Hello,

Our polar research group needs a tracked vehicle that drives itself across snow and ice shelf, carrying weather instruments and an ice-sounding radar. People now do these traverses over ground that may hide crevasses. We need one vehicle, with no series to follow. A driver of up to 100 kg must also be able to drive it, belted in, sheltered and protected if it tips over slowly.

It should cover 30 km without refuelling, reach 15 km/h, climb a 15° snow slope and turn within a 13 m circle, at temperatures down to −40 °C. Once it has sunk 60 mm into soft snow, ground pressure should stay below 12 kPa. Please keep 220 mm of belly clearance when fully loaded. Any stop button, radio stop or loss of power must brake it, and it must park braked.

It travels in a shipping container with a door 2.34 m wide and 2.28 m high, and may take up 3.3 m of the length. Our crane lifts 650 kg, so that is the limit without fuel, driver or payload.

The radar case measures 440 × 300 × 140 mm, weighs 9 kg and has four M6 threads on a 340 × 210 mm grid. Its antenna measures 360 × 235 × 130 mm and needs an open view of the snow from no more than 0.4 m. We want to carry another 50 kg of instruments. Everything of ours runs on 24 V. A laser scanner on the roof looks ahead and should be set by hand from level to at least 25° down.

A small special-vehicle workshop will build it. It can't pay for moulds or casting patterns for a single vehicle, and two fitters do the assembly. The budget is middling: sound bought units are fine, luxury is not.

Regards,
Polar logistics

The designer's answer:

**What the snow, crane and container demand**

I size for 820 kg: 650 kg of vehicle with its radar, 50 kg of instruments, 20 kg of fuel and a 100 kg driver. That is 8.0 kN, or 2.0 kN a corner. For ridges I take 2.5 times the static load. At 12 kPa the vehicle needs 8.0/12 = 0.67 m² on the snow.

**Four short tracks**

Tyres come first to mind. A 300 mm wide tyre would need a 560 mm footprint, and at 60 mm of sinkage that takes a wheel about 1.37 m across. Two in line use 2.7 m of the 3.3 m and leave at most 0.6 m between them for a door.

Two long tracks give the area easily, but they steer by slipping and need a separately controlled drive for each side. Four track units keep ordinary steering and one gearbox, and each can follow a ridge.

Each belt is 300 mm wide. On hard snow it stands on 216 mm between its road wheels. After 51 mm of sinkage both end wheels bear too, 670 mm apart: 8.0/(4 × 0.30 × 0.67) = 10 kPa. The wheelbase is 1,956 mm and the length over the belts 2,920 mm.

**Petrol for 30 km**

With a drag of 0.2 times the weight, 30 km takes 0.2 × 8.0 kN × 30 km = 48 MJ, or 13 kWh at the belts. A battery for that, derated for −40 °C, would have to hold about 26 kWh and weigh nearly 200 kg, with no reserve. At 15 % overall efficiency the same work takes about 10 L of petrol, so a 26 L tank leaves a reserve for heating and waiting.

A bought 40 kW twin, belt drive and range gearbox give 55 × 2.1 × 20.3 × 0.75 = 1,750 N·m at the axles. On a 160 mm sprocket radius that is 10.9 kN. The 15° slope with drag needs 3.6 kN, so grip sets the limit. At 280 rpm the belts run at 16.9 km/h.

The 32 × 2 mm propeller tube drives the front tracks through 3.8:1. Even at a grip coefficient of 1, the front half of the weight asks only 4.0 kN × 0.16 m/3.8 = 170 N·m of it.

**A track frame without castings**

A cast frame needs a pattern. Two laser-cut 2.5 mm S355 plates, tied by webs, posts and shafts, need none. A milled aluminium yoke hangs the frame on two sealed bearings, 78 mm apart.

Side slip loads the stub axle most. With 2 kN sideways at the snow and 2 kN upward, the moment at its root is 2 × (440 + 33) = 946 N·m. The 45/36 mm section sees 179 MPa, against 355 MPa yield. The axle turns, so this bending reverses: its fatigue life is still to be worked out.

A sprung rod limits rocking to ±15°. Two jack screws push the rear end shaft back to tension the belt. The sprocket is printed in PA12, with metal sleeves through its web so that the bolts don't clamp plastic.

**A spine between steering tracks**

At 25° of lock, the rear inner corner of a front track comes to 392 mm from the centreline. The footwell is therefore 640 mm wide and stays about 70 mm clear of a level track. With full bump and rocking as well, only some 15 mm remain.

The chassis under it is a narrow spine of two 40 × 50 × 2 mm tubes, with a floor frame and hoops of 30 mm tube. Half the loaded weight in mid-span gives 4.0 × 1.956/4 = 1.96 kN·m. A plain tube would see about 203 MPa at rest and yield on a ridge. A 35 × 25 mm channel under each rail brings that to about 117 MPa, or 292 MPa at 2.5 times, which calls for S355.

Double wishbones give 230 mm of travel. The upper ones carry the dampers and have 4 mm walls; the lower ones have 2 mm.

**One set of controls for driver and computer**

A pure robot could lose the seat and wheel, but the brief wants a driver. The actuators therefore work the normal controls.

- **Steering:** turning both front tracks at a standstill needs about 2 × (0.5 × 2.0 kN × 0.235 m)/0.074 m = 6.4 kN at the rack, 0.235 m being the belt's mean distance from the kingpin. The 250 W motor, 50:1 reducer and 2:1 belt give 5 kN continuously and 10 kN at peak. Standing turns must be short. The controller must cap the motor's current so that the rack stays below 7 kN, where a knuckle's steering ear would yield if its track jams. That setting isn't in the model yet, and 0.6 kN above a guessed friction is too little: the ear must be thicker.
- **Brake:** a spring pulls the pedal cable with 345 N, falling to 190 N over 50 mm. A 500 N actuator holds it off through a clutch that releases without power. An actuator that applies the brake would fail the stop rule.
- **Throttle:** 3 N·m on a 26.5 mm drum pulls 113 N.
- **Gears:** a 200 N screw actuator moves the selector; a pawl locks the parked gearbox.

**A light cab over a steel roll bar**

A cab strong enough to roll on would be heavy. Mine is 1.5 mm aluminium on light tube and only keeps the weather out. Inside, a steel bar with two stays stands on the rear hoop and carries the belt reel. For the anchors I take 6 g on the driver, or 3 kN at any one of them.

**Shapes that need no costly moulds**

Tube is sawn and welded, sheet is laser-cut and bent, and knuckles and yokes are milled. The nose panels are printed in nylon powder and parted to fit the machine. Bonnet and bed are formed from polyethylene sheet over simple wooden forms.

Polyethylene shrinks 0.85 % against metal at −40 °C, which is 10.6 mm over the skid plate's longest run. The plate therefore slides on bushes in slots.

**Radar, wiring and hoses**

The radar stands in the bed. Its antenna hangs behind the spine, 335 mm above the snow at design height.

The alternator gives 45 A at idle against an average draw of 38 A. Separate 24 V converters feed drives and instruments. Roof cables enter by sealed glands, and most rear leads pass a membrane in the bulkhead. Under the floor, the coolant hoses run mostly above the skid plate, and every brake hose has a free loop at its knuckle. Near the engine the left coolant hose climbs as it leaves the plate, since at the plate's height it would hang unguarded there.

**Building and servicing it**

The fitters weld the chassis, then fit floor, driveline, suspension corners, walls, controls, roll bar and nose. The cab comes down next, complete with door and rack. The rest of the bodywork and the track units follow.

A hatch over the engine opens to the spark plugs. Fuel goes in from outside. A belt slips on with the outer wheels off.

**Check against the brief**

- **Container: met.** The vehicle is 1.79 m wide with the tracks straight. It is 2.11 m high at design height and about 2.15 m when light on its springs. It is 2.92 m long, or 3.03 m with the tracks rocked.
- **Mass: to be weighed.** A tally by group suggests about 585 kg, which is below 650 kg.
- **Ground pressure: met on average,** 10 kPa. The heaviest corner is to be weighed, since a track reaches 12 kPa at 30 % of the loaded weight.
- **Clearance: met on hard snow.** There are 284 mm under the skid plate's screw heads at design height, and about 250 mm at 820 kg. After 60 mm of sinkage about 190 mm remain. I must ask whether 220 mm holds there too; if so, the body must ride 30 mm higher.
- **Speed: met by gearing,** 16.9 km/h.
- **Slope: torque met;** grip to be tested.
- **Range: to be tested.** The fuel estimate leaves more than half the tank.
- **Turning circle: about 11 m by geometry; to be tested,** since both solid axles scrub and push the nose wide.
- **Stopping and parking: the spring acts without power.** Three stop buttons and the radio are wired to the brake actuator's clutch through the stop board. Stopping distance and holding on a 15° slope are to be tested.
- **−40 °C: to be tested,** above all the printed sprockets.
- **Tip-over: missed.** A sideways push of the full weight puts 4.0 × 692/335 = 8.3 kN on each bed rail, 230 mm behind the hoop, and brings it to yield. The full weight on the middle of the top bar gives 8.0 × 0.85/8 = 0.85 kN·m, or about 457 MPa, and the bar yields. Ahead of it only the light cab protects the driver. The bar, its posts and stays and the bed rails need heavier sections, and a second steel bar must stand on the front hoop, tied to the first above the driver; all of it has to be worked out for the full weight from above, from the side and lengthways before release. That costs headroom and part of the roughly 65 kg left below the crane's limit. The model still has the single bar and the old, too weak sections.
- **Side blows: a weak spot.** At 2 kN sideways the knuckle's lower ear already sees about 180 of its 275 MPa, so a hard slide into a ridge can bend it. At 2.5 times it would reach 450 MPa, and the stub axle 447: both need heavier sections before release.
- **Belt: to be pull-tested at 3 kN.** The drilled post at the reel may reach its yield, so its new section must be sized for this pull too before the test. No one drives before it passes.
- **Payload: to be tested at 50 kg.** Beside the radar, two bays only about 150 mm wide remain. Whether the group's instruments fit is still to be asked; wider ones need a deck above the radar.
- **Radar antenna: met on level snow,** 335 mm, and about 380 mm when light. Over ridges the gap can briefly pass 0.4 m. If the group can't spare those soundings, a question still open, the antenna must hang lower. So it must if the body is raised by 30 mm, which would make the light gap about 410 mm.
- **Scanner: missed at level.** The roof slopes 1.8° forward, so it tilts 1.8 to 31.8° down; the cradle's slot must allow 1.8° more upward.
- **24 V supply: met for the fitted equipment,** 12.5 A for a load of 8.4 A. About 4 A remain for added instruments. A lead with its own 5 A fuse runs from the instrument box to a socket on the bed's right rim, since the bed would otherwise have no supply but the radar's. At 90 % converter efficiency the full 4 A would take 4 × 24/(12 × 0.9) = 9 A more from the alternator, 47 A against its 45 A at idle, so on long waits the added instruments must keep to 3 A. Even that makes 44.7 A, so the draw must be measured first.
- **Cost: not costed.** It must be priced before release.
- **Driving itself: to be tested.** The model has no software yet.

design.py (build123d, millimetres) builds the pieces and their assembly, and ends with product, the parts list, where each made piece names the folder of its shop programs. Part 1 of 7:

FILE: design.py
"""Polar tracked autonomous vehicle. x points to its left, y to its rear, z up; the origin lies on the snow midway between the axles."""
import math
from collections import defaultdict

from build123d import *


# Standard fasteners by thread: width across flats, heights of hexagon head and of nut, height of locking collar; flange diameter; cap and button heads
HEXAGON = {5: (8, 3.5, 4.7, 6.2), 6: (10, 4, 5.2, 7), 8: (13, 5.3, 6.8, 9.2), 10: (16, 6.4, 8.4, 11.4), 12: (18, 7.5, 10.8, 14.4), 16: (24, 10, 14.8, 19.6)}
FLANGE_D = {8: 18, 10: 24, 12: 26, 16: 34.5}
CAP_HEAD = {3: (5.5, 2.5), 4: (7, 3), 5: (8.5, 4), 6: (10, 5), 8: (13, 6), 16: (24, 14)}
BUTTON_HEAD = {4: (7.6, 2.2, 2.5), 5: (9.5, 2.75, 3), 6: (10.5, 3.3, 4), 8: (14, 4.4, 5)}
PILOT = 4  # for a 4.8 mm tapping screw in metal
SPLINE, CLUTCH_SPLINE = (18, 22, 5), (23, 28, 6)  # ISO 14: 6 x 18 x 22 and 6 x 23 x 28
PITCH = {3: 0.5, 4: 0.7, 5: 0.8, 6: 1, 8: 1.25, 10: 1.5, 12: 1.75, 16: 2}

# Track unit. Across it, sizes count outward from the belt's middle; along it, rearward from the hub; heights from the snow.
WHEELBASE, TRACK_X, HUB_Z = 1956, 745, 440
BELT_WIDTH, CARCASS, TREAD, TREAD_ROWS, LUG_ROWS, LUG_HEIGHT = 300, 10, 22, 52, 36, 20  # the inner lugs have the sprocket's pitch
SPROCKET_D, SPROCKET_TEETH, SPROCKET_WEB, TOOTH_D, TOOTH_SPAN = 320, 16, 20, 22, 92  # cross teeth that push the inner lugs
SPROCKET_SLEEVE = (8.4, 16, 27)  # bore, pin and foot of the metal sleeves that take the bolts' clamp and drive the web
END_WHEEL_D, ROAD_WHEEL_D, WHEEL_WIDTH, WHEEL_X = 230, 136, 40, 68
FRONT_WHEEL, REAR_WHEEL, ROAD_WHEELS = (-335, 198), (335, 170), ((-108, 100), (108, 100))
SPOKES = 6
WHEEL_SEAT, WHEEL_BORE, WHEEL_BEARING_W, WHEEL_GROOVE = 13, 46.92, 14, (49.5, 1.85)  # a pressed-in 6204 bearing between a shoulder and a DIN 472 circlip
SHAFT_D, SIDE_PLATE_X, SIDE_PLATE_T = 25, 45, 2.5
PLATE_GAP, WEB_T, WEB_LENGTH, WEB_NOTCH = 2 * SIDE_PLATE_X - SIDE_PLATE_T, 1.5, 236, (-73, -49)  # a web between the plates in each road wheel's leg takes the side load
ARM_WEB_LENGTH, ARM_WEB_ENDS = 150, (16, 26)  # another in each end wheel's arm; it stops so far short of the front and of the rear shaft's axis
SHAFT_SEAT, SHAFT_END, JOURNAL_D = WHEEL_X + WHEEL_SEAT, WHEEL_X + WHEEL_SEAT + WHEEL_BEARING_W - 0.5, 19.99
TENSION_BAR, TENSION_TUBE, TENSION_TRAVEL = 20, (20.5, 26), (-18, 10)  # the wheel bolts clamp the rear shaft's sleeve and spacers to both plates
BRIDGE_Y, BRIDGE_T, JACK_X, JACK_LENGTH = 216, 8, 31, 130  # a jack screw beside each plate pushes that shaft back; its head stands in the open arch
POST_D, POST_X, POSTS, POST_BORE, POST_FOOT = 32, 50, ((-215, 352), (215, 352)), 17, (48, 6)  # posts between frame and yoke, each on a broad foot and an M16 screw
YOKE_X, YOKE_T, YOKE_BOSS_X, YOKE_SEATS, CAP_SCREW_R = 58, 42, 116, (14, 92), 42
YOKE_POCKET, AXLE_BEARING_D, AXLE_BEARING_W, AXLE_SHOULDER, YOKE_BOSS_D = 36, 67.98, 21, 62, 98  # seats of two 3008 bearings, 78 apart
YOKE_NECK_D, AXLE_D, AXLE_COLLAR = 84, 40, 47  # the neck reaches in to the sprocket's web
YOKE_POCKETS = (((52, 59), (198, -40), (198, -70), (52, 3)), ((52, -4), (198, -77), (198, -106), (52, -58)))  # over and under the rib of each arm
STUD_CIRCLE, FLANGE_X, FLANGE_T = 156, -50, 8
AXLE_FOOT = (78, 3)  # rim and weld bevel of the stub axle's foot, which is butt-welded into its flange from both sides and dressed flush
AXLE_ROOT = (61, 9, 12)  # diameter, height and end radii of the cone that blends the axle into that foot
ROD_X, ROD_ANCHOR, TRUNNION, ROD_SPRING, TRUNNION_D, TRUNNION_FLATS, TRUNNION_HEAD, ROD_HOLE = -130, (-75, 284), (130, 284), 108, 25, 24, 40, 16.5  # anti-rotation rod
ROD_COIL = {"wire": 3.2, "outer": 33.5, "active_coils": 14, "free_length": 152}
TRUNNION_TUBE_D, TRUNNION_REACH = 35, -106  # the tube bears the trunnion right up to its head
ROD_BALL, ROD_SPACER = (16.1, 28.5, 21), (16.5, 22, 36)  # bore, ball and width of a DIN ISO 12240-4 K 16 rod end; bore, nose and foot of the cone between it and the knuckle
GUIDE_LUGS = (WHEEL_X + WHEEL_WIDTH + 3, 140)  # they leave the belt 3 mm of float on the wheels
ROCKING = 15  # degrees each way

# Suspension corner: parallel wishbones of one length
KINGPIN_X, PIVOT_X, DROOP, BALL_SPAN, EYE_Y = 605, 135, 20, 100, 130
ARM_LENGTH = math.hypot(KINGPIN_X - PIVOT_X, DROOP)
ARM_TUBE_D, EYE_D, EYE_LENGTH, EYE_GAP, BLOCK_BACK, BLOCK_T, TUBE_Y = 25, 32, 44, 49, 32, 28, 15
PIVOT_SLEEVE, PIVOT_BUSH = EYE_GAP - 0.4, (16.25, 22.08, 20, 29, 2.1)  # the two bushes of an eye hold it by their flanges when the cold slackens their fit
ARM_WALLS = {"Lower": 2, "Upper": 4}  # the upper wishbone carries the spring in bending
ARM_SPREAD = math.degrees(math.atan2(EYE_Y - TUBE_Y, ARM_LENGTH - BLOCK_BACK))
ARM_SWING, STEERING = 14.2, 25  # 230 mm of travel
KNUCKLE_IN, KNUCKLE_OUT, HUB_SEAT, EAR_IN, EAR_OUT, BALL_STANDOFF = 29, 69, 32, 57, 75, 25  # the first three from the ball joints' axis, the ears from the hub's, the standoff from ear to ball
EAR_REACH, STEERING_EAR_REACH, STUD_HOLE, BALL_JOINT_D, BALL_JOINT_LEAD, TUBE_HEEL = 18, 15, 12.1, 32, 0.5, 11.5
HUB_BEARING, HUB_SHOULDER, CIRCLIP_GROOVE, KNUCKLE_LEAD = (54.96, 32), 48, (58, 2.2), 0.8  # with a DIN 472 groove
STEERING_ARM, STEERING_EAR_T, CALIPER_BOLTS = 82, 18, ((-66, 38), (-66, -38))
TIE_BALL, TIE_NECK, TIE_HOUSING, RACK_THREAD = 25, 14, 34, 36
TIE_Z = HUB_Z + STEERING_EAR_T / 2 + BALL_STANDOFF
TOE_LUG_T, TOE_LUG = 5, (-20, 38, 18)  # its front edge and its rear edge on the suspension post, from the stud, and its flange
HUB_FACE = TRACK_X + FLANGE_X - KINGPIN_X
DISC_D, DISC_T = 230, 4
DAMPER_TOP, DAMPER_ON_ARM, DAMPER_EYE, DAMPER_ROD = (200, 877), (305, 28), 34, 262
DAMPER_FORK = DAMPER_EYE + 0.6  # between the welded and coated plates that hold an eye; its bolt draws them in
COIL_D, COIL_TURNS, COIL_ENDS = 66, 7, (125, 45)  # the spring's seats, from the upper and from the lower eye
COIL_WIRES = {"Front": 8.5, "Rear": 9.5}  # each is squeezed 64 mm by its loaded corner and stays seated at full droop
ARM_ANGLE = -math.degrees(math.atan2(DROOP, KINGPIN_X - PIVOT_X))
DAMPER_FOOT, *DAMPER_EXTREMES = [tuple(Vector(PIVOT_X, HUB_Z + DROOP + BALL_SPAN) + Vector(DAMPER_ON_ARM).rotate(Axis.Z, ARM_ANGLE + swing))[:2] for swing in (0, ARM_SWING, -ARM_SWING)]
DAMPER_LENGTH, DAMPER_SHUT, DAMPER_OPEN = [math.dist(DAMPER_TOP, foot) for foot in (DAMPER_FOOT, *DAMPER_EXTREMES)]

# Chassis: a narrow spine of 50 x 40 tube with a floor frame and two hoops of 30 mm tube
RAIL, SPINE_DEPTH, TUBE, RAIL_X, RAIL_Z, UPPER_RAIL_Z, RAIL_END = 40, 50, 30, 90, 350, 600, 1136
FLOOR_Z, HALF_WIDTH, CROSS_Y, FOOTWELL_Y, DASH_Z, DECK_Z = 370, 553, (-370, 15, 400), -680, 1000, 930
NOSE_END, TAIL_END, LAMP_BAR, TAIL_BAR, BAR_Z, TIE_BOLT_X = -1100, 1230, 880, 300, 885, 45
OUTRIGGER = HALF_WIDTH - TUBE - RAIL_X - RAIL / 2
POST_WIDTH, CRADLE_T, CRADLE_BOLT_X, FOOT_RIB_Y, DASH_SLEEVE_D = EYE_GAP + 6, 6, 50, -205, 12
FLOOR_BOLT_X, SIDE_BOLTS_Y, HOOP_BOLTS_Z, DASH_BOLTS_X = 508, (-300, -55, 122), (560, 840), (-390, 0, 390)
KEEL, KEEL_Y, TRAY_T = (35, 25), (-620, 680), 3  # a channel under each rail deepens the spine between the axles
SKID_Z, SKID_T, SKID_BOLTS_Y, SKID_BUSH = FLOOR_Z - SPINE_DEPTH - KEEL[1], 5, (-585, -250, 290, 645), (5.3, 9, 5.3, 24, 1.5)
COLD, WARM = 0.0085, 0.003  # how far polyethylene shrinks against metal at -40 C, and grows at 40 C
FRONT_DRIVE_BOLTS, RACK_BOLT_Y, GEARBOX_BOLTS, ENGINE_BOLTS = (-1010, -946), -WHEELBASE / 2 + STEERING_ARM, (850, 1010), (475, 605)
FIREWALL_X, FIREWALL_KINK, LIGHT_WALL = 320, -498, 1.5  # the footwell reaches forward between the front tracks; the wall of the tubes that carry only it and the nose
SHEET, STAND_X, STAND_Y, STAND_WIDTH, STAND_HEIGHT = 2, 305, (-90, 350), 330, 230  # the stand clears the tank by 10 mm under its bolt heads
END_SCREWS, END_FLANGE, END_PORT, END_LIP = (100, 195), 15, (-55, 175, 56), 3.75  # the stands' end plates: heights and depth of their screws; the hole for hoses or cables, whose grommet is 3 % under the tank's neck
CABIN_Z, TUNNEL_Y, TUNNEL_LENGTH, TUNNEL_HEIGHT, TUNNEL_BOLT = FLOOR_Z + SHEET, (-361, 158), (590, 445), 92, (60, 42)  # the front and the rear one; a screw's x and its distance from the end
PORTS = {"lamps": (-170, 700, 30), "brakes": (255, 420, 30), "harness": (-STAND_X, 717, 70),
         "starter": (STAND_X - END_PORT[0], CABIN_Z + END_PORT[1], 30), "fuel": (-STAND_X - END_PORT[0], CABIN_Z + END_PORT[1], 30)}  # x, z, diameter; the first two in the firewall
RADIATOR_BOLT_Y, BOTTLE_BOLT_Y, BED_BOLTS_Y, MUFFLER_BOLT_X = -1122, -770, (760, 1130), 40
SHIELDS, SHIELD_T, HATCH_Y = {"Front": (705, 957), "Rear": (999, 1197)}, 1.5, (485, 595)  # heat shields under the bed; the hatch over the spark plugs
HATCH_SEAL = (3, 2)  # the foam under the hatch, free and squeezed

# A roll bar stands on the rear hoop inside the cab, stayed to the bed rails, and carries the reel of a three-point belt
ROLL_X, ROLL_TOP, ROLL_FOOT_T, ROLL_BOLT, ANCHOR_SLEEVE_D = 465, 1660, 6, 38, 16
STAY, STAY_TOP_X, STAY_FOOT_Y, STAY_BOLT_Y = 20, 425, 630, 664
REEL_Z, STRAP_Y, STRAP_X, LAP_BOLT_Y, BUCKLE_AT = 1425, (322, 370), 526, 295, (128, 366)
ROLL_FOOT_Z = DECK_Z + SHEET + ROLL_FOOT_T

# Driveline and controls. Points are x, y, z of the vehicle.
AXLE_Z, SPOOL_X, PROP_Z, PINION_NOSE, GEARBOX_NOSE, SLEEVE = HUB_Z + DROOP, 85, 420, 125, -200, 50
CRANK, INPUT_SHAFT, ENGINE_FACE, BELT_X, CLUTCH_END = (540, 570), (730, 745), 140, 215, 285
CLUTCH_SEATS, FINAL_RATIO, MOUNT_HEIGHT, CROWN_WHEEL_D = (90, 194), 3.8, 25, 96
STAGES = ((58, 204, 28), (76, 186, 0), (68, 160, -35))  # low range, 20 to 1: pitch diameters of pinion and wheel, and the x of their faces
GEAR_WIDTH, GEARBOX_INPUT = 14, Vector(INPUT_SHAFT) - Vector(WHEELBASE / 2, AXLE_Z)
GEAR_CENTRES = [tuple(GEARBOX_INPUT * f)[:2] for f in (1, 0.65, 0.303, 0)]  # from the rear axle
DRIVE_FOOT = FLOOR_Z + CRADLE_T - AXLE_Z
DRIVE_MOUNT, FOOT_THREAD = (10.2, 20, 38, 12), 26  # bore, spigot, pad and its height: engine and gearbox are tied together and stand on these as one unit
TIE_PLATE_X, TIE_PLATE_T, TIE_THREAD, TIE_BOLTS = 62, 4, 18, {"engine": ((670, 500), (670, 570)), "gearbox": ((798, 490), (765, 595))}
SPEED_SENSOR, PLUG_X = (-22, 77), 48  # the sensor faces the final wheel's teeth on their pitch circle, from the rear axle
PROP_FLOAT, PROP_FORK, PROP_PIN = (0.5, 6), 40, 22  # the front yoke is pinned to its pinion; the rear one slides on its spline
PROP_ENDS = (-WHEELBASE / 2 + PINION_NOSE + 2 + PROP_FLOAT[0], WHEELBASE / 2 + GEARBOX_NOSE - 2 - PROP_FLOAT[1])
PROP_LENGTH = PROP_ENDS[1] - PROP_ENDS[0] - 2 * (SLEEVE + 2 * PROP_FORK + 8)  # of its tube
EXHAUST = ((-105, 622, 800), (-105, 800, 800), (-40, 960, 800), (-40, 1035, 800))
EXHAUST_D, EXHAUST_WALL, EXHAUST_BEND = 40, 1.5, 120
PORT_FACE, PORT_BOLT, PORT_GASKET, EXHAUST_FLANGE_T = 632, 36, 1.5, 8  # the pipe's flange is bolted to the head on a gasket
BELLOWS, BELLOWS_LAP, MUFFLER_INLET = (54, 145), 15, (44, 35)  # the bellows let the engine move on its mounts; diameter and depth of the silencer's slit inlet
STUB, HOSE_D, HOSE_END = (25, 34), 33, 40  # the coolant's stubs and hoses
RADIATOR_STUBS, FAN_SWITCH = ((175, 110), (-175, 30)), (-175, 140)  # x and height: inlet, outlet; the thermal switch
ENGINE_STUBS = (((130, 505, 803), (1, 0, 0)), ((-140, 520, 458), (0, 0, -1)))  # root and way: the thermostat's outlet, the pump's inlet
ALTERNATOR_END, CHARGE_STUD = -210, (570, 612)
MUFFLER_Y, SELECTOR, SELECTOR_BOLTS_Y, THROTTLE_AT = 1215, (692, 700), (-18, 18), (520, 410)
SERVO_BOLTS, SERVO_REACH, DRUM_R, PEDAL_PIVOT, PEDAL_ARM = (-35, 5), 70, 26.5, 34, 136  # the cables pull at DRUM_R and PEDAL_ARM
RACK_Z, RACK_PER_TURN, PINION, COLUMN_FOOT, COLUMN_RAKE = TIE_Z + DROOP, 48, (50, -904, 512), (270, -520, 803), 30  # the rack lies behind the axle, so the pinion lies on top of it
LOWER_JOINT, FORK_HUB, HEXAGON_STUB = (140, -727, 565), 58, 28  # a second universal joint lifts the shaft over the driver's feet, and the column over his knees
COLUMN_TUBE, COLUMN_PLATE_T, COLUMN_END, COLUMN_PINS, COLUMN_BRACKET = (128, 272), 4, 470, (45, 114, 455), 222  # along the column from its joint
MOTOR_OFFSET, MOTOR_PLATE_T, PULLEY_PIN, BOOT_HOLE = 266.5, 3, sum(COLUMN_TUBE) - COLUMN_PINS[1], 70  # the drive stands head down at the column's foot, with its motor over the tunnel, clear of the knees
COLUMN_D, COLUMN_BORE, COLUMN_BOLTS, PROP_TUBE = 20, 36, (-150, 20), (28, 32)
PULLEY_TEETH, PULLEY_PITCH, MOTOR_BOLT_R = (44, 22), 8, 33
COLUMN_BEARING_W, COLUMN_SPACER, GUARD_SCREWS, GUARD_HEIGHT = 12, (21, 25), ((-135, 0), (-195, 0)), 60
PEDAL_X, PEDAL_Y, PEDAL_BOLTS, BRAKE_AT, ACTUATOR_BOLTS = (255, 155), -565, (-60, 18), (-100, CABIN_Z + TUNNEL_HEIGHT + 22), (30, 130)  # the brake's actuator stands on the tunnel
BRAKE_STROKE, SELECTOR_STROKE, THROTTLE_TURN = 50, 100, 80
BRAKE_OUTLETS = {(end, side): (6 * side, 48 + 7 * end) for end in (-1, 1) for side in (1, -1)}  # the tandem cylinder's lower chamber feeds the front calipers, its upper one the rear
BRAKE_COIL, BRAKE_SPRING = {"wire": 4, "outer": 42, "active_coils": 13, "free_length": 195}, 85  # it puts the brake on: 345 N held off, 190 N at the end of the stroke
SPRING_SEAT, BRAKE_TIP, ADJUSTER_SHANK = (8.4, 33, 3, BRAKE_COIL["outer"], 2), BRAKE_AT[0] - 2 * BRAKE_STROKE - 120, 20
CABLE_STOP_Y, CABLE_STOP_BOLTS = BRAKE_TIP - BRAKE_SPRING - 2 * SPRING_SEAT[4], ((-17, -34), (17, -34))
BELT_PLATE_T, COVER_FLANGE_T, MOTOR_SLIDE = 4, 4, (-2, 12)
SELECTOR_CASE_X = -125 - 120 - 1.5 * SELECTOR_STROKE
TANK_BOLTS, BATTERY, BATTERY_Y = [(x, y) for x in (-110, 110) for y in (-40, 300)], (166, 126, 175), (60, 230)
RELAY_Y, RELAY_BOLTS = 320, ((-20, 0), (20, 0))
TANK, FILLER_D, FILLER_Y, FILLER_BOLTS = (316, 430, 210), 50, -230, [(y, z) for y in (-40, 40) for z in (-25, 25)]  # it is filled from outside, by a neck that rises at 45 degrees through the right wall

# Cab. CAB_FRONT and CAB_REAR are its inner faces
CAB_FRONT, CAB_REAR, ROOF_Z, ROOF_FALL, ROOF_LIP, CAB_TUBE = -578, 683, 1662, 1.8, 36, 25
SKIN = 1.5  # of the cab and its door
CAB_SIDE = HALF_WIDTH + SKIN
WINDSCREEN, GLASS_T = (457, 1226, 1618), 4  # half width, bottom, top
DOOR = ((-318, 458), (390, 527), (560, 825), (560, 1658), (-318, 1631))
DOOR_GAP, HINGE_Z, HINGE_SCREWS, HANDLE, LATCH_POST_Y = 4, (1092, 1504), ((24, 20), (24, -20), (46, 12)), (522, 1167), 560
HINGE_AT, DOOR_SWING = (CAB_SIDE + 6, DOOR[0][0] - DOOR_GAP / 2), 90
DOOR_TUBE, DOOR_FRAME, DOOR_SILL = 20, (-235, 470, 520, 970, 1600), (360, 560)  # the stiles' y; bottom, waist and top z; the frame's lower rear corner
CAB_POSTS = {"front": (DASH_Z + SHEET, 1636.5), "rear": (DECK_Z + SHEET, 1675.5)}
HINGE_BACKING_T, CAM_DEPTH, CHECK_ROPE_Y, BOW_SLEEVE_D = 5, 30.3, -20, 15
BOWS_Y, ROOF_SCREWS_X = (CAB_FRONT + CAB_TUBE / 2, CAB_REAR - CAB_TUBE / 2 - 2), (-500, -330, -130, 130, 330, 500)
DASH_POST, DASH_POST_HEIGHT = (220, -465), 455
SWITCH_Y, SWITCHES = -420, {"Stop button": (380,), "Reset button": (335,), "Key switch": (150,), "Rotary switch": (45, 0, -45)}  # on the dash; the last are gear, hand or automatic, and lamps
SKIRT_DEPTH, SKIRT_Y, JAMB_LAP, JAMB_ENDS = 55, FOOTWELL_Y + RAIL / 2 + SHEET + 0.3, (9, 10), (378, 545)  # skirts close the dash to the firewall; the jamb laps the wall and the door
STOP_BUTTONS = ((-430, 1400), (430, 1400))  # on the rear wall

# Bodywork: corners of the left half of the skin, and the facets between them. The facets are flat and their creases sharp
PANEL_WALL, FORMED_WALL, REFLECTOR_PAD = 3, 2.2, 5
SEAM = 1.2
LAMP_FACE = Plane((248, -1228, 897), (0.92, 0.39, 0), (0.39, -0.92, 0.2))
LAMP_MOUTH, LAMP_DEPTH = ((20, -10), (232, 34), (240, -52), (42, -118), (8, -72)), 22
LAMP_FLOOR = ((28, -20), (222, 22), (228, -46), (48, -106), (20, -68))
GRILLE = ((116, 654, 6), (143, 828, 6), (-143, 828, 6), (-116, 654, 6))
LAMP_BOLTS, LAMP_LEAD, GRILLE_Y, GRILLE_BOLTS = ((75, -72), (205, -32)), (125, -55), -1195, ((134, 812), (110, 668))
NOSE = {
    "s0": (0, -1150, 936), "s1": (128, -1150, 936), "b0": (0, -1165, 884), "b1": (131, -1165, 884), "b2": (0, -1214, 846), "b3": (142, -1214, 846),
    "g0": (0, GRILLE_Y, 836), "g1": (156, GRILLE_Y, 836), "g2": (128, GRILLE_Y, 645), "g3": (0, GRILLE_Y, 645),
    "c0": (0, -1284, 625), "c2": (194, -1284, 625), "c3": (166, -1258, 712), "c4": (248, -1250, 627), "q2": (280, -1258, 716), "q3": (298, -1180, 735), "r0": (285, -1168, 632),
    "d0": (0, -1277, 588), "d1": (183, -1277, 588), "e0": (0, -1250, 578), "e1": (196, -1250, 570),
    "h0": (0, -1256, 558), "h1": (88, -1256, 558), "h2": (132, -1240, 511), "h3": (85, -1208, 415), "h4": (0, -1208, 415),
    "x0": (0, -1243, 548), "x1": (82, -1243, 548), "x2": (119, -1229, 511), "x3": (78, -1202, 427), "x4": (0, -1202, 427), "y0": (188, -1192, 512),
    "m1": (165, -1202, 465), "f0": (0, -1168, 342), "f1": (90, -1168, 342), "r1": (232, -1155, 495), "r2": (116, -1153, 342),
    **{name: tuple(LAMP_FACE.from_local_coords(p)) for name, p in {"p0": (0, 0), "p1": (275, 56), "p3": (325, -55), "p4": (-45, -155)}.items()},
    **{f"l{k}": tuple(LAMP_FACE.from_local_coords(p)) for k, p in enumerate(LAMP_MOUTH)},
    **{f"j{k}": tuple(LAMP_FACE.from_local_coords((*p, -LAMP_DEPTH))) for k, p in enumerate(LAMP_FLOOR)},
    "v0": (503, -1102, 942), "v1": (547, -1072, 932), "v2": (544, -1102, 860),
    "p2": (254, -1190, 935), "w0": (303, -1126, 961), "w1": (349, -860, 1027), "w2": (407, -581, 1057),
    "k0": (490, -1085, 970), "k1": (508, -800, 1026), "k2": (536, -581, 1062), "t0": (556, -1070, 938), "t1": (586, -800, 975), "t2": (592, -612, 985),
    "a0": (612, -1088, 852), "a1": (638, -805, 886), "a2": (636, -670, 838), "a3": (630, -605, 784), "a4": (610, -535, 670),
    "i0": (585, -1066, 842), "i1": (612, -808, 876), "i2": (610, -674, 828), "i3": (604, -612, 776), "i4": (586, -545, 670),
    "n0": (558, -581, 1077), "n1": (554, -334, 900), "n2": (554, -334, 670), "o0": (578, -588, 1050), "o1": (580, -360, 888), "o2": (580, -362, 670),
}
FASCIA = ["g0 g1 g2 g3", "s0 s1 b1 b0", "b0 b1 b3 b2", "b2 b3 g1 g0", "s1 p0 b1", "b1 p0 b3", "b3 p0 g1", "g1 p0 p4", "g1 p4 c3", "g1 c3 g2", "p4 c2 c3", "c3 c2 g2", "g2 c2 c0 g3", "p4 q2 c4 c2", "q2 q3 r0 c4"]
BUMPER = ["c0 c2 d1 d0", "d0 d1 e1 e0", "c2 c4 e1 d1", "e0 e1 h1 h0", "e1 h2 h1", "h0 h1 x1 x0", "h1 h2 x2 x1", "h2 h3 x3 x2", "h3 h4 x4 x3", "x0 x1 x2 x3 x4",
          "e1 m1 h2", "h2 m1 h3", "m1 f1 h3", "h3 f1 f0 h4", "c4 r0 r1 e1", "e1 r1 y0", "r1 m1 y0", "m1 e1 y0", "m1 r1 r2 f1"]
LAMP_POD = ["p0 p1 l1 l0", "p1 p3 l2 l1", "p3 p4 l3 l2", "p4 l4 l3", "p4 p0 l0 l4", "l0 l1 j1 j0", "l1 l2 j2 j1", "l2 l3 j3 j2", "l3 l4 j4 j3", "l4 l0 j0 j4", "j0 j1 j2 j3 j4",
            "p0 p2 k0 p1", "p2 w0 k0", "p1 k0 t0", "p1 t0 v1 v0", "t0 p3 v2 v1", "p3 p1 v0 v2", "v0 v1 v2", "p3 t0 a0", "p4 p3 a0 q2", "q2 a0 i0 q3"]
WING = ["w0 k0 k1 w1", "w1 k1 k2 w2", "k0 t0 t1 k1", "k1 t1 t2 k2", "t0 a0 a1 t1", "t1 a1 a2 t2", "a0 i0 i1 a1", "a1 i1 i2 a2"]
FRONT_FLARE = ["k2 n0 o0", "k2 o0 t2", "n0 n1 o1 o0", "n1 n2 o2 o1", "o0 o1 t2", "t2 o1 a3 a2", "o1 o2 a4 a3", "a2 i2 i3 a3", "a3 i3 i4 a4"]
FASCIA_BOLT_X, POD_BOLTS_X, WING_BOLT_X, HORN, HORN_BOLT_Z, FRONT_FLARE_BOLTS = 110, (350, 415), 385, (490, 1156), 1085, ((-490, 880), (-450, 740))  # screws from behind
FASCIA_VENT, BUMPER_VENTS = ((-1207, 690, 2), (-1240, 712, 2), (-1207, 770, 2)), (((12, 368, 5), (52, 368, 5), (52, 403, 5), (12, 403, 5)), ((100, 412, 2), (140, 440, 2), (101, 372, 2)), ((122, 553, 2), (168, 558, 2), (135, 528, 2)))
INTAKE_X, INTAKE_WIDTH, INTAKE_Z = (-72, -24, 24, 72), 43, (889, 922)  # the row of windows under the bonnet's lip
SCOOP_FACE = Plane((0, -872, 1026), (1, 0, 0), (0, -46, 66))
SCOOP = {"s0": (0, 10), "s1": (88, 10), "s2": (118, 70), "s3": (0, 70), "t0": (0, 22, -7), "t1": (80, 22, -7), "t2": (98, 58, -7), "t3": (0, 58, -7)}
BONNET = {
    "a0": (0, -1177, 946), "a1": (125, -1177, 946), "a2": (217, -1197, 935), "a3": (233, -1172, 948), "a4": (283, -1117, 970), "a5": (329, -860, 1035), "a6": (389, -560, 1068),
    "e0": (0, -1190, 936), "e1": (127, -1190, 936), "e2": (224, -1218, 925), "e3": (241, -1184, 937), "e4": (292, -1127, 959), "e5": (340, -860, 1025), "e6": (401, -560, 1057),
    "m0": (0, -872, 1026), "m1": (95, -872, 1026), "r1": (215, -860, 1052), "u0": (0, -806, 1072), "u1": (140, -806, 1072), "v0": (0, -560, 1102), "v1": (215, -560, 1102),
    **{name: tuple(SCOOP_FACE.from_local_coords(p)) for name, p in SCOOP.items()},
    "k0": (0, -1208, 903), "k1": (130, -1208, 903), "k2": (232, -1243, 897), "k3": (251, -1190, 905), "k4": (303, -1131, 918), "k5": (352, -860, 970), "k6": (409, -560, 1028),
}
BONNET_FACETS = ["a0 a1 m1 m0", "u0 u1 v1 v0", "a1 a2 a3", "a1 a3 r1", "a1 r1 m1", "m1 r1 u1", "a3 a4 r1", "a4 a5 r1", "r1 a5 a6", "r1 a6 v1", "r1 v1 u1",
                 "m0 m1 s1 s0", "m1 u1 s2 s1", "u1 u0 s3 s2", "s0 s1 t1 t0", "s1 s2 t2 t1", "s2 s3 t3 t2", "t0 t1 t2 t3",  # the scoop
                 *(f"{low}{k} {low}{k + 1} {high}{k + 1} {high}{k}" for low, high in ("ke", "ea") for k in range(6))]
BONNET_RIM, BONNET_LENGTH = Plane((0, -1228, 912), (1, 0, 0), (0, -0.19, 1)), 657
BONNET_BOLTS = ((0, -1058, "a0", "m0"), (RAIL_X, -745, "u0", "v0"), (-RAIL_X, -745, "u0", "v0"))  # x, y, and the ends of the facet's middle line
SIDE_PANEL = ((-392, 325), (420, 352), (585, 380), (700, 690), (805, 935), (838, 1045), (800, 1119), (705, 1205), (622, 1213), (572, 825), (398, 518), (-327, 448), (-327, 667), (-468, 667), (-392, 440))
PANEL_RISE, PANEL_LAND, HEAD_ROOM = 12, 2, 5  # routed from plate, with a plain bevel
SILL_POCKET, PANEL_SPACER = (20, 380, 4), (5.5, 8, PANEL_WALL + 0.2, 14, PANEL_RISE - PANEL_WALL)  # half width, top and depth; the panel slides on its spacers' spigots in the cold
WASHER_M5_T = 1.2  # ISO 7093
PANEL_BOLTS, REAR_FLARE_BOLTS = ((CROSS_Y[0], 560), (CROSS_Y[2], 440), (CAB_REAR - CAB_TUBE / 2, 1100), (20, 415)), ((660, 690), (735, 860))
REAR_FLARE = {"r0": (570, 520, 392), "r1": (570, 545, 520), "r2": (570, 590, 690), "r3": (570, 652, 920), "l0": (570, 578, 385), "l1": (570, 625, 505), "l2": (616, 690, 680), "l3": (638, 811, 868), "l4": (634, 808, 905),
              "l5": (570, 682, 640), "e2": (592, 708, 682), "e3": (610, 822, 862), "top": (570, 809, 936)}  # its foot lies flat on the panel, clear of the belt at full bump
REAR_FLARE_FACETS = ["r2 l2 l3 l4 r3", "r0 l0 l1 r1", "r1 l1 l5 r2", "r2 l5 l2", "l5 e2 l2", "l2 e2 e3 l3", "r3 l4 top"]
BED_RIM, BED_FLANGE, BED_FLOOR, BED_WALL, BED_DRAFT, WING_BOLTS = 1116, (470, 700, 1190), (375, 735, 1155), 3.8, 14, ((448, 860), (448, 990), (448, 1130))  # the cargo bed
BED_SHEET, BED_ROOT, BED_BOLT_HOLE = 6, 2, 8.5  # the sheet that it is formed from, the round under its flange, and wide holes that let it shrink under its washers in the cold
BED_DRAIN_D, BED_DRAINS = 12, ((330, 780), (330, 1110))  # melted snow runs out at the floor's corners
PAYLOAD_SOCKET = (-410, 830)  # on the bed's rim, between its wall and the rear wing
REAR_WING = {"t0": (425, 800, 1119), "t1": (425, 1200, 1119), "u0": (545, 812, 1119), "u1": (520, 1200, 1119), "v0": (553, 845, 1048), "v1": (528, 1170, 1085), "w0": (553, 815, 946), "w1": (536, 1275, 989),
             "x0": (425, 1275, 989), "m0": (633, 812, 906), "m1": (610, 1080, 936), "m2": (548, 1312, 980), "n0": (637, 816, 870), "n1": (614, 1085, 902), "n2": (548, 1312, 962), "x1": (425, 1312, 980), "x2": (425, 1312, 962),
             "y0": (541, 862, 1026), "y1": (524, 1170, 1078)}
REAR_WING_FACETS = ["t0 u0 u1 t1", "u0 v0 v1 u1", "v0 y0 y1 v1", "y0 w0 w1 y1", "v0 w0 y0", "v1 y1 w1", "v1 w1 u1", "t1 u1 w1 x0", "w0 m0 m1", "w0 m1 w1", "m1 m2 w1", "m0 n0 n1 m1", "m1 n1 n2 m2", "w1 m2 x1 x0", "m2 n2 x2 x1"]
TAIL_FACE, TAIL_LAMP_BOLTS, TAIL_LAMP_LEAD = Plane((425, 1200, 1119), (1, 0, 0), (0, 130, 75)), ((50, 40), (50, 105)), (50, 72)  # the rear face
LASHING_SLOTS = (900, 995, 1090)

# Roof rack of 40 mm slotted profile, and its sensors. Heights count from the roof's upper face.
PROFILE, SLOT_LIP, RACK_X, RACK_Y, RACK_HEIGHT, BAR_LEVELS, POST_THREAD = 40, 4.3, 520, -135, 415, (60, 255), 24
CENTRE_RAIL, CAMERA_RAIL, CAMERA_X = (-590, 690), (-590, -110), -225
RAIL_BOLTS = ((0, -530), (0, -90), (0, 630), (CAMERA_X, -530), (CAMERA_X, -180))
ANTENNA_Y, STALK_HEIGHT, FOOT_T, FOOT_SCREW, GLANDS = (-570, 665), 146, 5, 26, ((400, -230), (450, -230))
STALK_THREADS = {-1: (8, 1.25, 14), 1: (15.875, 2.309, 14)}  # diameter, pitch, length: M8 below, 5/8-11 UNC for the antenna
SCANNER_Y, SCANNER_PIVOT, SCANNER_TILT, SCANNER_STAND, STAND_T, SCANNER_BASE = -218, 192, 10, 200, 5, (260, 70)
SCANNER_BACK, SCANNER_AHEAD, TILT_RANGE, PLATE_SCREWS = 62, 40, (0, 30), [(u, v) for u in (-14, 14) for v in (-14, 14)]
CAMERA_Y, RADIO_SHELF_Y, RADIO_SHELF_HEIGHT, RADIO_Y, WEATHER_Y = -555, -75, 60, 62, 135  # the last two from the shelf's screw
# Instrument box and payload. Units: size, then the middle of their foot in the box.
BOX, BOX_AT = (340, 420, 160), (-STAND_X, 130)
UNITS = {"Computer": ((200, 150, 65), (0, 110)), "Controller": ((95, 80, 40), (-110, -20)), "Satellite receiver": ((95, 80, 45), (0, -20)), "Modem": ((95, 80, 35), (110, -20)),
         "Converter": ((96, 66, 55), (-112, -103)), "Motor driver": ((96, 66, 42), (112, -103)), "Heater": ((80, 40, 30), (0, -92)),
         "Contactor": ((64, 50, 44), (86, -172)), "Instrument converter": ((62, 112, 55), (134, 88)), "Fuse strip": ((62, 80, 35), (-134, 88))}
LID_SCREWS_Y = (-120, 120)  # both on the side toward the seat
FUSE_BOX, FUSE_BOX_AT = (200, 130, 70), (-250, -270)  # on the floor beside the tunnel, where the driver reaches its isolator
SOCKETS = {  # one for each lead
    "Computer": ("scanner data", "scanner supply", "camera", "supply", "controller", "receiver", "modem", "radar"),
    "Controller": ("weather", "encoder", "brake", "switches", "watchdog", "reset", "start", "motor driver", "supply", "computer", "engine speed", "odometry"),
    "Satellite receiver": ("front antenna", "rear antenna", "computer", "radar"), "Modem": ("radio", "antenna", "stop board", "computer"),
    "Converter": ("in", "out"), "Contactor": ("in", "out", "coil"), "Motor driver": ("steering", "supply", "controller", "throttle", "selector"), "Heater": ("supply",),
    "Instrument converter": ("in", "out"), "Fuse strip": ("in", "heater", "controller", "computer", "radar", "payload"),
    "Fuse box": ("left headlamp", "right headlamp", "fan", "fan switch", "key", "lamp switch", "brake", "drives", "instruments", "stop board", "left tail lamp", "right tail lamp", "plus", "minus")}
SOCKET, POWER_SOCKET, POWER_UNITS = (12, 20), (18, 26), ("Converter", "Contactor", "Motor driver", "Instrument converter", "Fuse box")  # diameter and pitch
REAR_LEADS = {"ignition": 6, "radar data": 6, "radar pulse": 4, "radar supply": 6, "selector": 6, "throttle": 6, "engine speed": 6, "odometry": 4, "payload supply": 6,
              "right tail lamp": 4, "left tail lamp": 4, "throttle cable": 4}  # diameters of what passes the bulkhead's seal, lane by lane
HARNESS_D, HARNESS_Z = 70, 90  # the hole in each end of the box
BOARD, BOARD_AT, BOARD_HOLES, BOARD_LIFT = (100, 70), (0, -162), [(x, y) for x in (-45, 45) for y in (-30, 30)], 8
TERMINALS = {name: (x - 15 * k, y) for x, y, row in ((35, 27, ("supply", "buttons", "radio", "watchdog", "reset")), (26, -27, ("ignition", "start", "starter", "drives", "brake"))) for k, name in enumerate(row)}
RADAR_BOLTS = [(x, y) for x in (-170, 170) for y in (840, 1050)]
RADAR_SOCKETS = {name: (x, 830) for name, x in (("supply", -90), ("data", -30), ("pulse", 30), ("antenna", 90))}
RADAR_ANTENNA, RADAR_ANTENNA_TOP, RADAR_BRACKET_T = (360, 235, 130), 465, 3  # it hangs behind the spine, with nothing between it and the snow
RADAR_ANTENNA_BOLTS, RADAR_ANTENNA_LEAD = [(way * 52, y) for way in (1, -1) for y in (40, 150)], (-130, 120)  # from the spine's end
LINK_ANTENNA = (-300, 250)  # the modem's flat antenna lies on the roof, lower than the rails

# Materials and finishes
STEEL, STRONG_STEEL, HARD_STEEL, BOLT_STEEL = "mild steel S235", "structural steel S355", "alloy steel 42CrMo4", "bolt steel 23MnB4"
SHEET_ALLOY, BAR_ALLOY, PROFILE_ALLOY = "aluminium 5052-H32", "aluminium 6061-T6", "aluminium 6063-T6"
BLACK, RED, TRACK_GREY, BLACK_PLASTIC = "black paint", "#b93630 paint", "#3a3a38 paint", "black plastic"

X, Y, Z = Vector(1, 0, 0), Vector(0, 1, 0), Vector(0, 0, 1)
ADD, CUT, KEEP = Mode.ADD, Mode.SUBTRACT, Mode.INTERSECT
BOTH, HANDS = (1, -1), {1: "left", -1: "right"}


# ---------------------------------------------------------------- sketches and features

def polar(radius, angle):
    return radius * math.cos(math.radians(angle)), radius * math.sin(math.radians(angle))


def ring_of(radius, count, start=0):
    return [polar(radius, start + 360 * k / count) for k in range(count)]


def mirrored(half):
    """A whole outline from its half at positive u."""
    return [*half, *((-c[0], *c[1:]) for c in reversed(half) if c[0])]


def oblong(u0, u1, v0, v1, radius=0):
    return [(u0, v0, radius), (u1, v0, radius), (u1, v1, radius), (u0, v1, radius)]


def polygon(corners):
    """A face through corners (u, v) or (u, v, radius)."""
    if sum(a[0] * b[1] - a[1] * b[0] for a, b in zip(corners, [*corners[1:], corners[0]])) < 0:
        corners = corners[::-1]
    points, runs, edges = [Vector(c[0], c[1]) for c in corners], [], []
    for k, corner in enumerate(corners):
        p, radius = points[k], corner[2] if len(corner) > 2 else 0
        back, on = (points[k - 1] - p).normalized(), (points[(k + 1) % len(points)] - p).normalized()
        half = math.radians(back.get_angle(on)) / 2
        middle = p + (back + on).normalized() * (radius / math.sin(half) - radius) if radius else None
        runs.append((p + back * (radius / math.tan(half)), middle, p + on * (radius / math.tan(half))))
    for (start, middle, end), after in zip(runs, [*runs[1:], runs[0]]):
        if middle is not None:
            edges.append(Edge.make_three_point_arc(start, middle, end))
        if (after[0] - end).length > 1e-6:
            edges.append(Edge.make_line(end, after[0]))
    return Face(Wire(edges))


def sketch(plane, outline=None, holes=(), windows=()):
    """An outline (corners, or a diameter) less its holes (u, v, diameter) and windows."""
    with BuildSketch(plane) as drawn:
        if isinstance(outline, (int, float)):
            Circle(outline / 2)
        else:
            add(polygon(outline))
        for window in windows:
            add(polygon(window), mode=CUT)
        for u, v, d in holes:
            with Locations((u, v)):
                Circle(d / 2, mode=CUT)
    return drawn.sketch


def prism(axis, low, high, outline, holes=(), windows=(), mode=ADD):
    """Extrudes an outline from low to high. Its u, v are y, z along "x"; x, z along "y"; x, y along "z"."""
    plane = {"x": Plane.YZ.offset(low), "y": Plane.XZ.offset(-high), "z": Plane.XY.offset(low)}[axis]
    extrude(sketch(plane, outline, holes, windows), high - low, dir=plane.z_dir, mode=mode)


def block(x0, x1, y0, y1, z0, z1, radius=0, mode=ADD):
    prism("z", z0, z1, oblong(x0, x1, y0, y1, radius), mode=mode)


def rounds(axis, low, high, d, spots=((0, 0),), mode=ADD):
    """Cylinders along an axis, one at each spot."""
    plane = {"x": Plane.YZ.offset(low), "y": Plane.XZ.offset(-high), "z": Plane.XY.offset(low)}[axis]
    with BuildSketch(plane) as drawn:
        with Locations(*spots):
            Circle(d / 2)
    extrude(drawn.sketch, high - low, dir=plane.z_dir, mode=mode)


def drill(axis, low, high, d, spots=((0, 0),)):
    rounds(axis, low, high, d, spots, CUT)


def stud(d, start, end, mode=ADD):
    """A cylinder between two points."""
    way = Vector(end) - Vector(start)
    extrude(sketch(Plane(Vector(start), z_dir=way), d), way.length, dir=way.normalized(), mode=mode)


def turn(*section, place=Location(), mode=ADD):
    """Revolves a half section of corners (diameter, z) or (diameter, z, radius) about z."""
    plane = Plane(place * Plane.XZ.location)
    revolve(sketch(plane, [(c[0] / 2, *c[1:]) for c in section]), Axis(plane.origin, plane.y_dir), mode=mode)


def blind(d, pilot, mouth, way, depth, deeper=0):
    """A tapped hole: the thread's diameter to its depth, then the tap drill and its point. deeper: how far the drill runs on, to save weight."""
    floor = depth + 3 * (d - pilot) + deeper
    turn((0, 0), (d, 0), (d, depth), (pilot, depth), (pilot, floor), (0, floor + 0.3 * pilot), place=at(mouth, way), mode=CUT)


def flange(start, end, up, thickness, *legs):
    """Bends a flange off a sheet's edge. start, end: the edge on the face toward up, with the sheet on its left.
    legs: (angle, straight length) for each bend; a positive angle folds toward up. The inside radius is 1.5 x thickness."""
    start, end, up = Vector(start), Vector(end), Vector(up)
    along = (end - start).normalized()
    out, radius = along.cross(up), 1.5 * thickness
    faces, p, heading = [[], []], start, 0.0
    ahead = lambda a: out * math.cos(a) + up * math.sin(a)
    above = lambda a: up * math.cos(a) - out * math.sin(a)
    for angle, length in legs:
        sweep_by, reach = math.radians(angle), radius if angle > 0 else -radius - thickness
        centre = p + above(heading) * reach
        for edges, depth in zip(faces, (0, thickness)):
            arc = [centre - above(heading + sweep_by * f) * (reach + depth) for f in (0, 0.5, 1)]
            edges += [Edge.make_three_point_arc(*arc), Edge.make_line(arc[2], arc[2] + ahead(heading + sweep_by) * length)]
        heading += sweep_by
        p = centre - above(heading) * reach + ahead(heading) * length
    ends = [Edge.make_line(start, start - up * thickness), Edge.make_line(p, p - above(heading) * thickness)]
    extrude(Face(Wire([*faces[0], *faces[1], *ends])), (end - start).length, dir=along)


def facets(corners, faces, wall, outward, only=None, seam=0.0):
    """A faceted shell. corners: named points of its outer face; faces: the names round each facet, the first of which looks toward outward.
    only: the facets of one panel that is cut from the shell, with a gap of seam round it."""
    points = {name: Vector(p) for name, p in corners.items()}
    fan = lambda names: [(f[0], f[k], f[k + 1]) for f in map(str.split, names) for k in range(1, len(f) - 1)]
    normal = lambda t: (points[t[1]] - points[t[0]]).cross(points[t[2]] - points[t[0]]).normalized()
    sides = lambda t: [(t[0], t[1]), (t[1], t[2]), (t[2], t[0])]
    first, *left = fan(faces)
    done = [first if normal(first).dot(Vector(outward)) > 0 else first[::-1]]
    for t in done:  # neighbours are turned the same way round
        for other in [o for o in left if len(set(o) & set(t)) == 2]:
            left.remove(other)
            done.append(other[::-1] if set(sides(other)) & set(sides(t)) else other)
    panel = [t for t in done if t in fan(only or faces) or t[::-1] in fan(only or faces)]
    edges = [s for t in panel for s in sides(t)]
    rim = {(a, b): normal(t).cross(points[b] - points[a]).normalized() for t in panel for a, b in sides(t) if (b, a) not in edges}
    outer, inner = {}, {}
    for name in {n for t in panel for n in t}:  # each inner corner lies one wall under all the facets that meet there
        normals, shift = [normal(t) for t in done if name in t], Vector()
        for _ in range(60):
            shift += sum((n * (wall - n.dot(shift)) for n in normals), Vector()) / len(normals)
        outer[name] = points[name] + sum((inward for edge, inward in rim.items() if name in edge), Vector()) * seam / 2
        inner[name] = outer[name] - shift
    triangles = [*([outer[n] for n in t] for t in panel), *([inner[n] for n in t[::-1]] for t in panel),
                 *(t for a, b in rim for t in ((outer[b], outer[a], inner[a]), (outer[b], inner[a], inner[b])))]
    return Solid(Shell([Face(Wire.make_polygon(t)) for t in triangles])).fix()


def with_mirror(corners, faces):
    """Both halves of a shell from its left half."""
    twin = lambda name: name + "'" if corners[name][0] else name
    return {**corners, **{twin(n): (-x, y, z) for n, (x, y, z) in corners.items()}}, [*faces, *(" ".join(map(twin, f.split())) for f in faces)]


def boss(shell, foot, way, d=16):
    """A screw boss from foot along way to the inside of a shell, with a pilot hole for a 4.8 mm tapping screw."""
    post = Solid.make_cylinder(d / 2, 200, Plane(Vector(foot), z_dir=way)).cut(shell)
    add(min(post.solids(), key=lambda s: (s.center() - Vector(foot)).length))
    stud(3.8, foot, Vector(foot) + Vector(way) * 16, CUT)


def at(origin, z=Z, x=None):
    """The place whose z and x axes point the given ways."""
    z = Vector(z).normalized()
    x = Vector(x) if x is not None else X if abs(z.X) < 0.9 else Y
    return Location(Plane(Vector(origin), (x - z * x.dot(z)).normalized(), z))


# ---------------------------------------------------------------- standard parts

def hexagon(across_flats):
    return ring_of(across_flats / math.sqrt(3), 6)


def shank(d, length):
    turn((0, 0), (d, 0), (d, 0.6 - length), (d - 1.2, -length), (0, -length))


def make_hexagon_bolt(d, length):
    with BuildPart() as part:
        prism("z", 0, HEXAGON[d][1], hexagon(HEXAGON[d][0]))
        shank(d, length)
    return part.part


def make_flange_bolt(d, length):
    with BuildPart() as part:
        turn((0, 0), (FLANGE_D[d], 0), (FLANGE_D[d], 1.5), (d, 3), (0, 3))
        prism("z", 0, 2 + HEXAGON[d][1], hexagon(HEXAGON[d][0]))
        shank(d, length)
    return part.part


def make_cap_screw(d, length):
    with BuildPart() as part:
        rounds("z", 0, d, CAP_HEAD[d][0])
        prism("z", 0.45 * d, d, hexagon(CAP_HEAD[d][1]), mode=CUT)
        shank(d, length)
    return part.part


def make_button_screw(d, length):
    across, high, key = BUTTON_HEAD[d]
    with BuildPart() as part:
        turn((0, 0), (across, 0), (across, 0.15 * high), (0.9 * across, 0.4 * high), (0.4 * across, high), (0, high))
        prism("z", 0.4 * high, high, hexagon(key), mode=CUT)
        shank(d, length)
    return part.part


def make_tapping_screw(length):
    with BuildPart() as part:
        turn((0, -length), (1, -length), (4.8, 3.8 - length), (4.8, 0), (9.1, 0), (9.1, 2.3), (6.1, 4), (0, 4))
    return part.part


def make_pin(d, length):
    with BuildPart() as part:
        rounds("z", 0, length, d)
    return part.part


def make_lock_nut(d):
    flats, _, high, collar = HEXAGON[d]
    with BuildPart() as part:
        prism("z", 0, high, hexagon(flats))
        turn((0, high), (0.94 * flats, high), (0.8 * flats, collar), (0, collar))
        drill("z", 0, collar, d)
    return part.part


def make_nut(d, high):
    with BuildPart() as part:
        prism("z", 0, high, hexagon(HEXAGON[d][0]), [(0, 0, d)])
    return part.part


def make_flange_nut(d):
    with BuildPart() as part:
        prism("z", 0, d, hexagon(HEXAGON[d][0]))
        turn((0, 0), (FLANGE_D[d], 0), (FLANGE_D[d], 2.4), (d, 5), (0, 5))
        drill("z", 0, d, d)
    return part.part


def make_ring(bore, outside, width):
    with BuildPart() as part:
        prism("z", 0, width, outside, [(0, 0, bore)])
    return part.part


def make_bush(bore, outside, width, edge=0.5):
    """A turned ring with a lead-in on all its edges."""
    with BuildPart() as part:
        turn((bore + 2 * edge, 0), (outside - 2 * edge, 0), (outside, edge), (outside, width - edge),
             (outside - 2 * edge, width), (bore + 2 * edge, width), (bore, width - edge), (bore, edge))
    return part.part


def make_flanged_bush(bore, outside, length, flange_d, flange_t):
    """Its flange lies under z = 0, and its shank has a lead-in."""
    with BuildPart() as part:
        turn((bore + 1, -flange_t), (flange_d, -flange_t), (flange_d, 0), (outside, 0), (outside, length - 0.5), (outside - 1, length), (bore, length), (bore, 0.5 - flange_t))
    return part.part


def make_weld_sleeve(bore, outside, length, edge=1):
    """Welded through a tube at its chamfers and dressed flush, so that a bolt doesn't crush the tube."""
    with BuildPart() as part:
        turn((bore, 0), (outside - 2 * edge, 0), (outside, edge), (outside, length - edge), (outside - 2 * edge, length), (bore, length))
    return part.part


def make_circlip(bore, outside, thickness):
    with BuildPart() as part:
        prism("z", 0, thickness, outside, [(0, 0, bore)])
        block(0, outside, -4, 4, 0, thickness, mode=CUT)
    return part.part

def make_tube(side, length, screws=(), wall=2, depth=None):
    """Square or rectangular tube along x, centred. screws: the places along it of pilot holes in the wall that faces +z."""
    with BuildPart() as part:
        u, v = side / 2, (depth or side) / 2
        prism("x", -length / 2, length / 2, oblong(-u, u, -v, v, wall + 1), windows=[oblong(wall - u, u - wall, wall - v, v - wall, 1)])
        if screws:
            drill("z", 0, v, PILOT, [(x, 0) for x in screws])
    return part.part


def spline(minor, major, width, play=0):
    """The outline of an ISO 14 six-key spline."""
    corners, minor, major, width = [], minor - play, major - play, width - play
    for k in range(6):
        for radius, side in ((minor / 2, -1), (major / 2, -1), (major / 2, 1), (minor / 2, 1)):
            corners.append(polar(radius, 60 * k + side * math.degrees(math.asin(width / 2 / radius))))
        corners.append(polar(minor / 2, 60 * k + 30))
    return corners


# ---------------------------------------------------------------- track unit

def belt_runs():
    """Each wheel that the belt wraps, anticlockwise from the sprocket: centre, radius, and the angles at which it comes and leaves."""
    wheels = [((0, HUB_Z), SPROCKET_D / 2), (FRONT_WHEEL, END_WHEEL_D / 2), *((c, ROAD_WHEEL_D / 2) for c in ROAD_WHEELS), (REAR_WHEEL, END_WHEEL_D / 2)]
    return wrap(wheels)


def wrap(wheels):
    leaves = [math.degrees(math.atan2(b[1] - a[1], b[0] - a[0]) - math.acos((r - s) / math.dist(a, b))) for (a, r), (b, s) in zip(wheels, [*wheels[1:], wheels[0]])]
    return [(Vector(c), r, leaves[k - 1] % 360, leaves[k - 1] % 360 + (leaves[k] - leaves[k - 1]) % 360) for k, (c, r) in enumerate(wheels)]


def band(runs, offset):
    """The closed line that lies offset outside the wheels."""
    on, edges = lambda run, angle: run[0] + Vector(polar(run[1] + offset, angle)), []
    for run, after in zip(runs, [*runs[1:], runs[0]]):
        edges += [Edge.make_three_point_arc(on(run, run[2]), on(run, (run[2] + run[3]) / 2), on(run, run[3])), Edge.make_line(on(run, run[3]), on(after, after[2]))]
    return Wire(edges)


def belt_stations(count):
    """Even places on the belt's inner face, the first on top of the sprocket; z points out of the belt."""
    runs = belt_runs()
    line = band(runs, 0)
    start, stations = line.param_at_point((0, HUB_Z + SPROCKET_D / 2, 0)), []
    for k in range(count):
        p, t = line.position_at((start + k / count) % 1), line.tangent_at((start + k / count) % 1)
        stations.append(at((p.X, 0, p.Y), (t.Y, 0, -t.X), (t.X, 0, t.Y)))
    return stations


def tread_row(blocks):
    """Staggered blocks on a transverse rib, lower toward the belt's edges."""
    edge, top = BELT_WIDTH / 2, CARCASS + TREAD
    with BuildPart() as part:
        for y0, y1 in blocks:
            prism("x", -13, 13, [(y0, 5), (y1, 5), (y1 - 4, top), (y0 + 4, top)])
        block(-13, 13, 1 - edge, edge - 1, 5, CARCASS + 4)
        prism("y", -edge, edge, mirrored([(13, 5), (7, top)]), mode=KEEP)
        prism("x", -13, 13, mirrored([(edge, 5), (edge, top - 12), (edge - 45, top)]), mode=KEEP)
    return part.part


def make_track_belt():
    rows = tread_row([(-149, -80), (-48, 48), (80, 149)]), tread_row([(-124, -18), (18, 124)])
    with BuildPart() as lugs:
        for y0, y1 in ((14, 46), (-46, -14), GUIDE_LUGS, (-GUIDE_LUGS[1], -GUIDE_LUGS[0])):  # drive lugs, guide lugs
            prism("y", y0, y1, mirrored([(17, 4), (8, -LUG_HEIGHT)]))
    with BuildPart() as part:
        extrude(Plane.XZ * Face(band(belt_runs(), CARCASS), [band(belt_runs(), 0)]), BELT_WIDTH / 2, both=True)
        add([place * rows[k % 2] for k, place in enumerate(belt_stations(TREAD_ROWS))] + [place * lugs.part for place in belt_stations(LUG_ROWS)])
    return part.part


def make_sprocket():
    rim, web, bolts = SPROCKET_D / 2, SPROCKET_WEB / 2, ring_of(STUD_CIRCLE / 2, 4, 45)
    wide = [[(*polar(r, a + turned), 8) for r, a in ((52, 0), (92, -28), (124, -24), (130, 0), (124, 24), (92, 28))] for turned in range(0, 360, 90)]
    slim = [[(*polar(r, a + turned), 3) for r, a in ((96, 0), (129, -12), (129, 12))] for turned in range(45, 360, 90)]
    with BuildPart() as part:
        prism("z", -web, web, SPROCKET_D, windows=wide + slim)
        rounds("z", -TOOTH_SPAN / 2, TOOTH_SPAN / 2, TOOTH_D, ring_of(rim - TOOTH_D / 2 - 0.5, SPROCKET_TEETH, 180 / SPROCKET_TEETH))
        drill("z", -web, web, SPROCKET_SLEEVE[1] + 0.2, bolts)
        turn((0, -web), (47.5, -web), (45.5, 1 - web), (45.5, web), (0, web), mode=CUT)
    return part.part


def make_sprocket_sleeve():
    """Stands on the axle flange and passes through the sprocket's web."""
    (bore, pin, foot), low, web = SPROCKET_SLEEVE, FLANGE_X + FLANGE_T, SPROCKET_WEB / 2
    with BuildPart() as part:
        turn((bore, low), (foot - 1, low), (foot, low + 0.5), (foot, -web), (pin, -web), (pin, web - 0.6), (pin - 1.2, web), (bore, web))
    return part.part


def make_wheel(d, grooved=True):
    rim = d / 2 - 15
    half = 180 / SPOKES
    inner, outer = half - math.degrees(6 / 38), half - math.degrees(6 / rim)
    corners = [(38, -inner, 5.5), (rim, -outer, 6), (rim + 2, 0, 20), (rim, outer, 6), (38, inner, 5.5)]
    with BuildPart() as part:
        turn((40, 0), (d - 6, 0), (d, 3), (d, WHEEL_WIDTH - 3), (d - 6, WHEEL_WIDTH), (49, WHEEL_WIDTH), (WHEEL_BORE, WHEEL_WIDTH - 1), (WHEEL_BORE, WHEEL_SEAT), (40, WHEEL_SEAT))
        for k in range(SPOKES):
            prism("z", 0, WHEEL_WIDTH, [(*polar(r, a + 2 * half * k), radius) for r, a, radius in corners], mode=CUT)
        if grooved:
            drill("z", WHEEL_SEAT + WHEEL_BEARING_W, WHEEL_SEAT + WHEEL_BEARING_W + WHEEL_GROOVE[1], WHEEL_GROOVE[0])
    return part.part


def make_end_wheel():
    return make_wheel(END_WHEEL_D)


def make_road_wheel():
    return make_wheel(ROAD_WHEEL_D)


def make_wheel_shaft(tension=False):
    """The tension shaft is ground bar, plain from end to end, to pass through its sleeve and spacers."""
    journal = TENSION_BAR if tension else JOURNAL_D
    half = [*[(SHAFT_D, SHAFT_SEAT), (journal, SHAFT_SEAT)] * (not tension), (journal, SHAFT_END - 0.8), (18.4, SHAFT_END), (0, SHAFT_END)]
    with BuildPart() as part:
        turn(*half, *((d, -z) for d, z in reversed(half)))
        for way in BOTH:
            blind(10, 8.5, (0, 0, way * SHAFT_END), -way * Z, 24, 0 if tension else 56)
    return part.part


def make_side_plate():
    (fy, fz), (ry, rz), (py, pz) = FRONT_WHEEL, REAR_WHEEL, POSTS[1]
    (ay, az), (by, bz) = ROAD_WHEELS
    outline = [(fy - 34, fz + 12, 20), (fy - 20, fz - 30, 20), (-170, 205, 20), (ay - 24, az - 26, 18), (ay + 24, az - 26, 18), (-45, 200, 20),
               (45, 200, 20), (by - 24, bz - 26, 18), (by + 24, bz - 26, 18), (170, 205, 15), (BRIDGE_Y - 4, 205, 12), (BRIDGE_Y - 4, rz - 20, 6),
               (ry - 35, rz - 28, 20), (ry + 36, rz - 28, 22), (ry + 36, rz + 28, 22), (ry - 15, rz + 40, 20),
               (py + 18, pz + 28, 18), (py - 22, pz + 28, 18), (TRUNNION[0] - 25, TRUNNION[1] + 21, 15), (70, 250, 20), (-130, 250, 30), (-py + 22, pz + 28, 18), (-py - 18, pz + 28, 18)]
    radius = TENSION_TUBE[0] / 2
    slot = oblong(ry + TENSION_TRAVEL[0] - radius, ry + TENSION_TRAVEL[1] + radius, rz - radius, rz + radius, radius - 0.1)
    windows = [slot, [(-300, 212, 8), (-176, 228, 8), (-221, 324, 6)], [(182, 226, 8), (298, 196, 8), (221, 324, 6)]]
    holes = [*((*c, SHAFT_D + 0.3) for c in (FRONT_WHEEL, *ROAD_WHEELS)), *((*c, POST_D + 0.3) for c in POSTS), (*TRUNNION, TRUNNION_TUBE_D + 0.3), *((way * 104, 192, 56) for way in BOTH)]
    with BuildPart() as part:
        prism("y", -SIDE_PLATE_T / 2, SIDE_PLATE_T / 2, outline, holes, windows)
    return part.part


def make_tension_bridge():
    """Stands between the side plates, tapped for both jack screws."""
    with BuildPart() as part:
        prism("z", 0, BRIDGE_T, oblong(-15, 15, -PLATE_GAP / 2, PLATE_GAP / 2), [(0, way * JACK_X, 10) for way in BOTH])
    return part.part
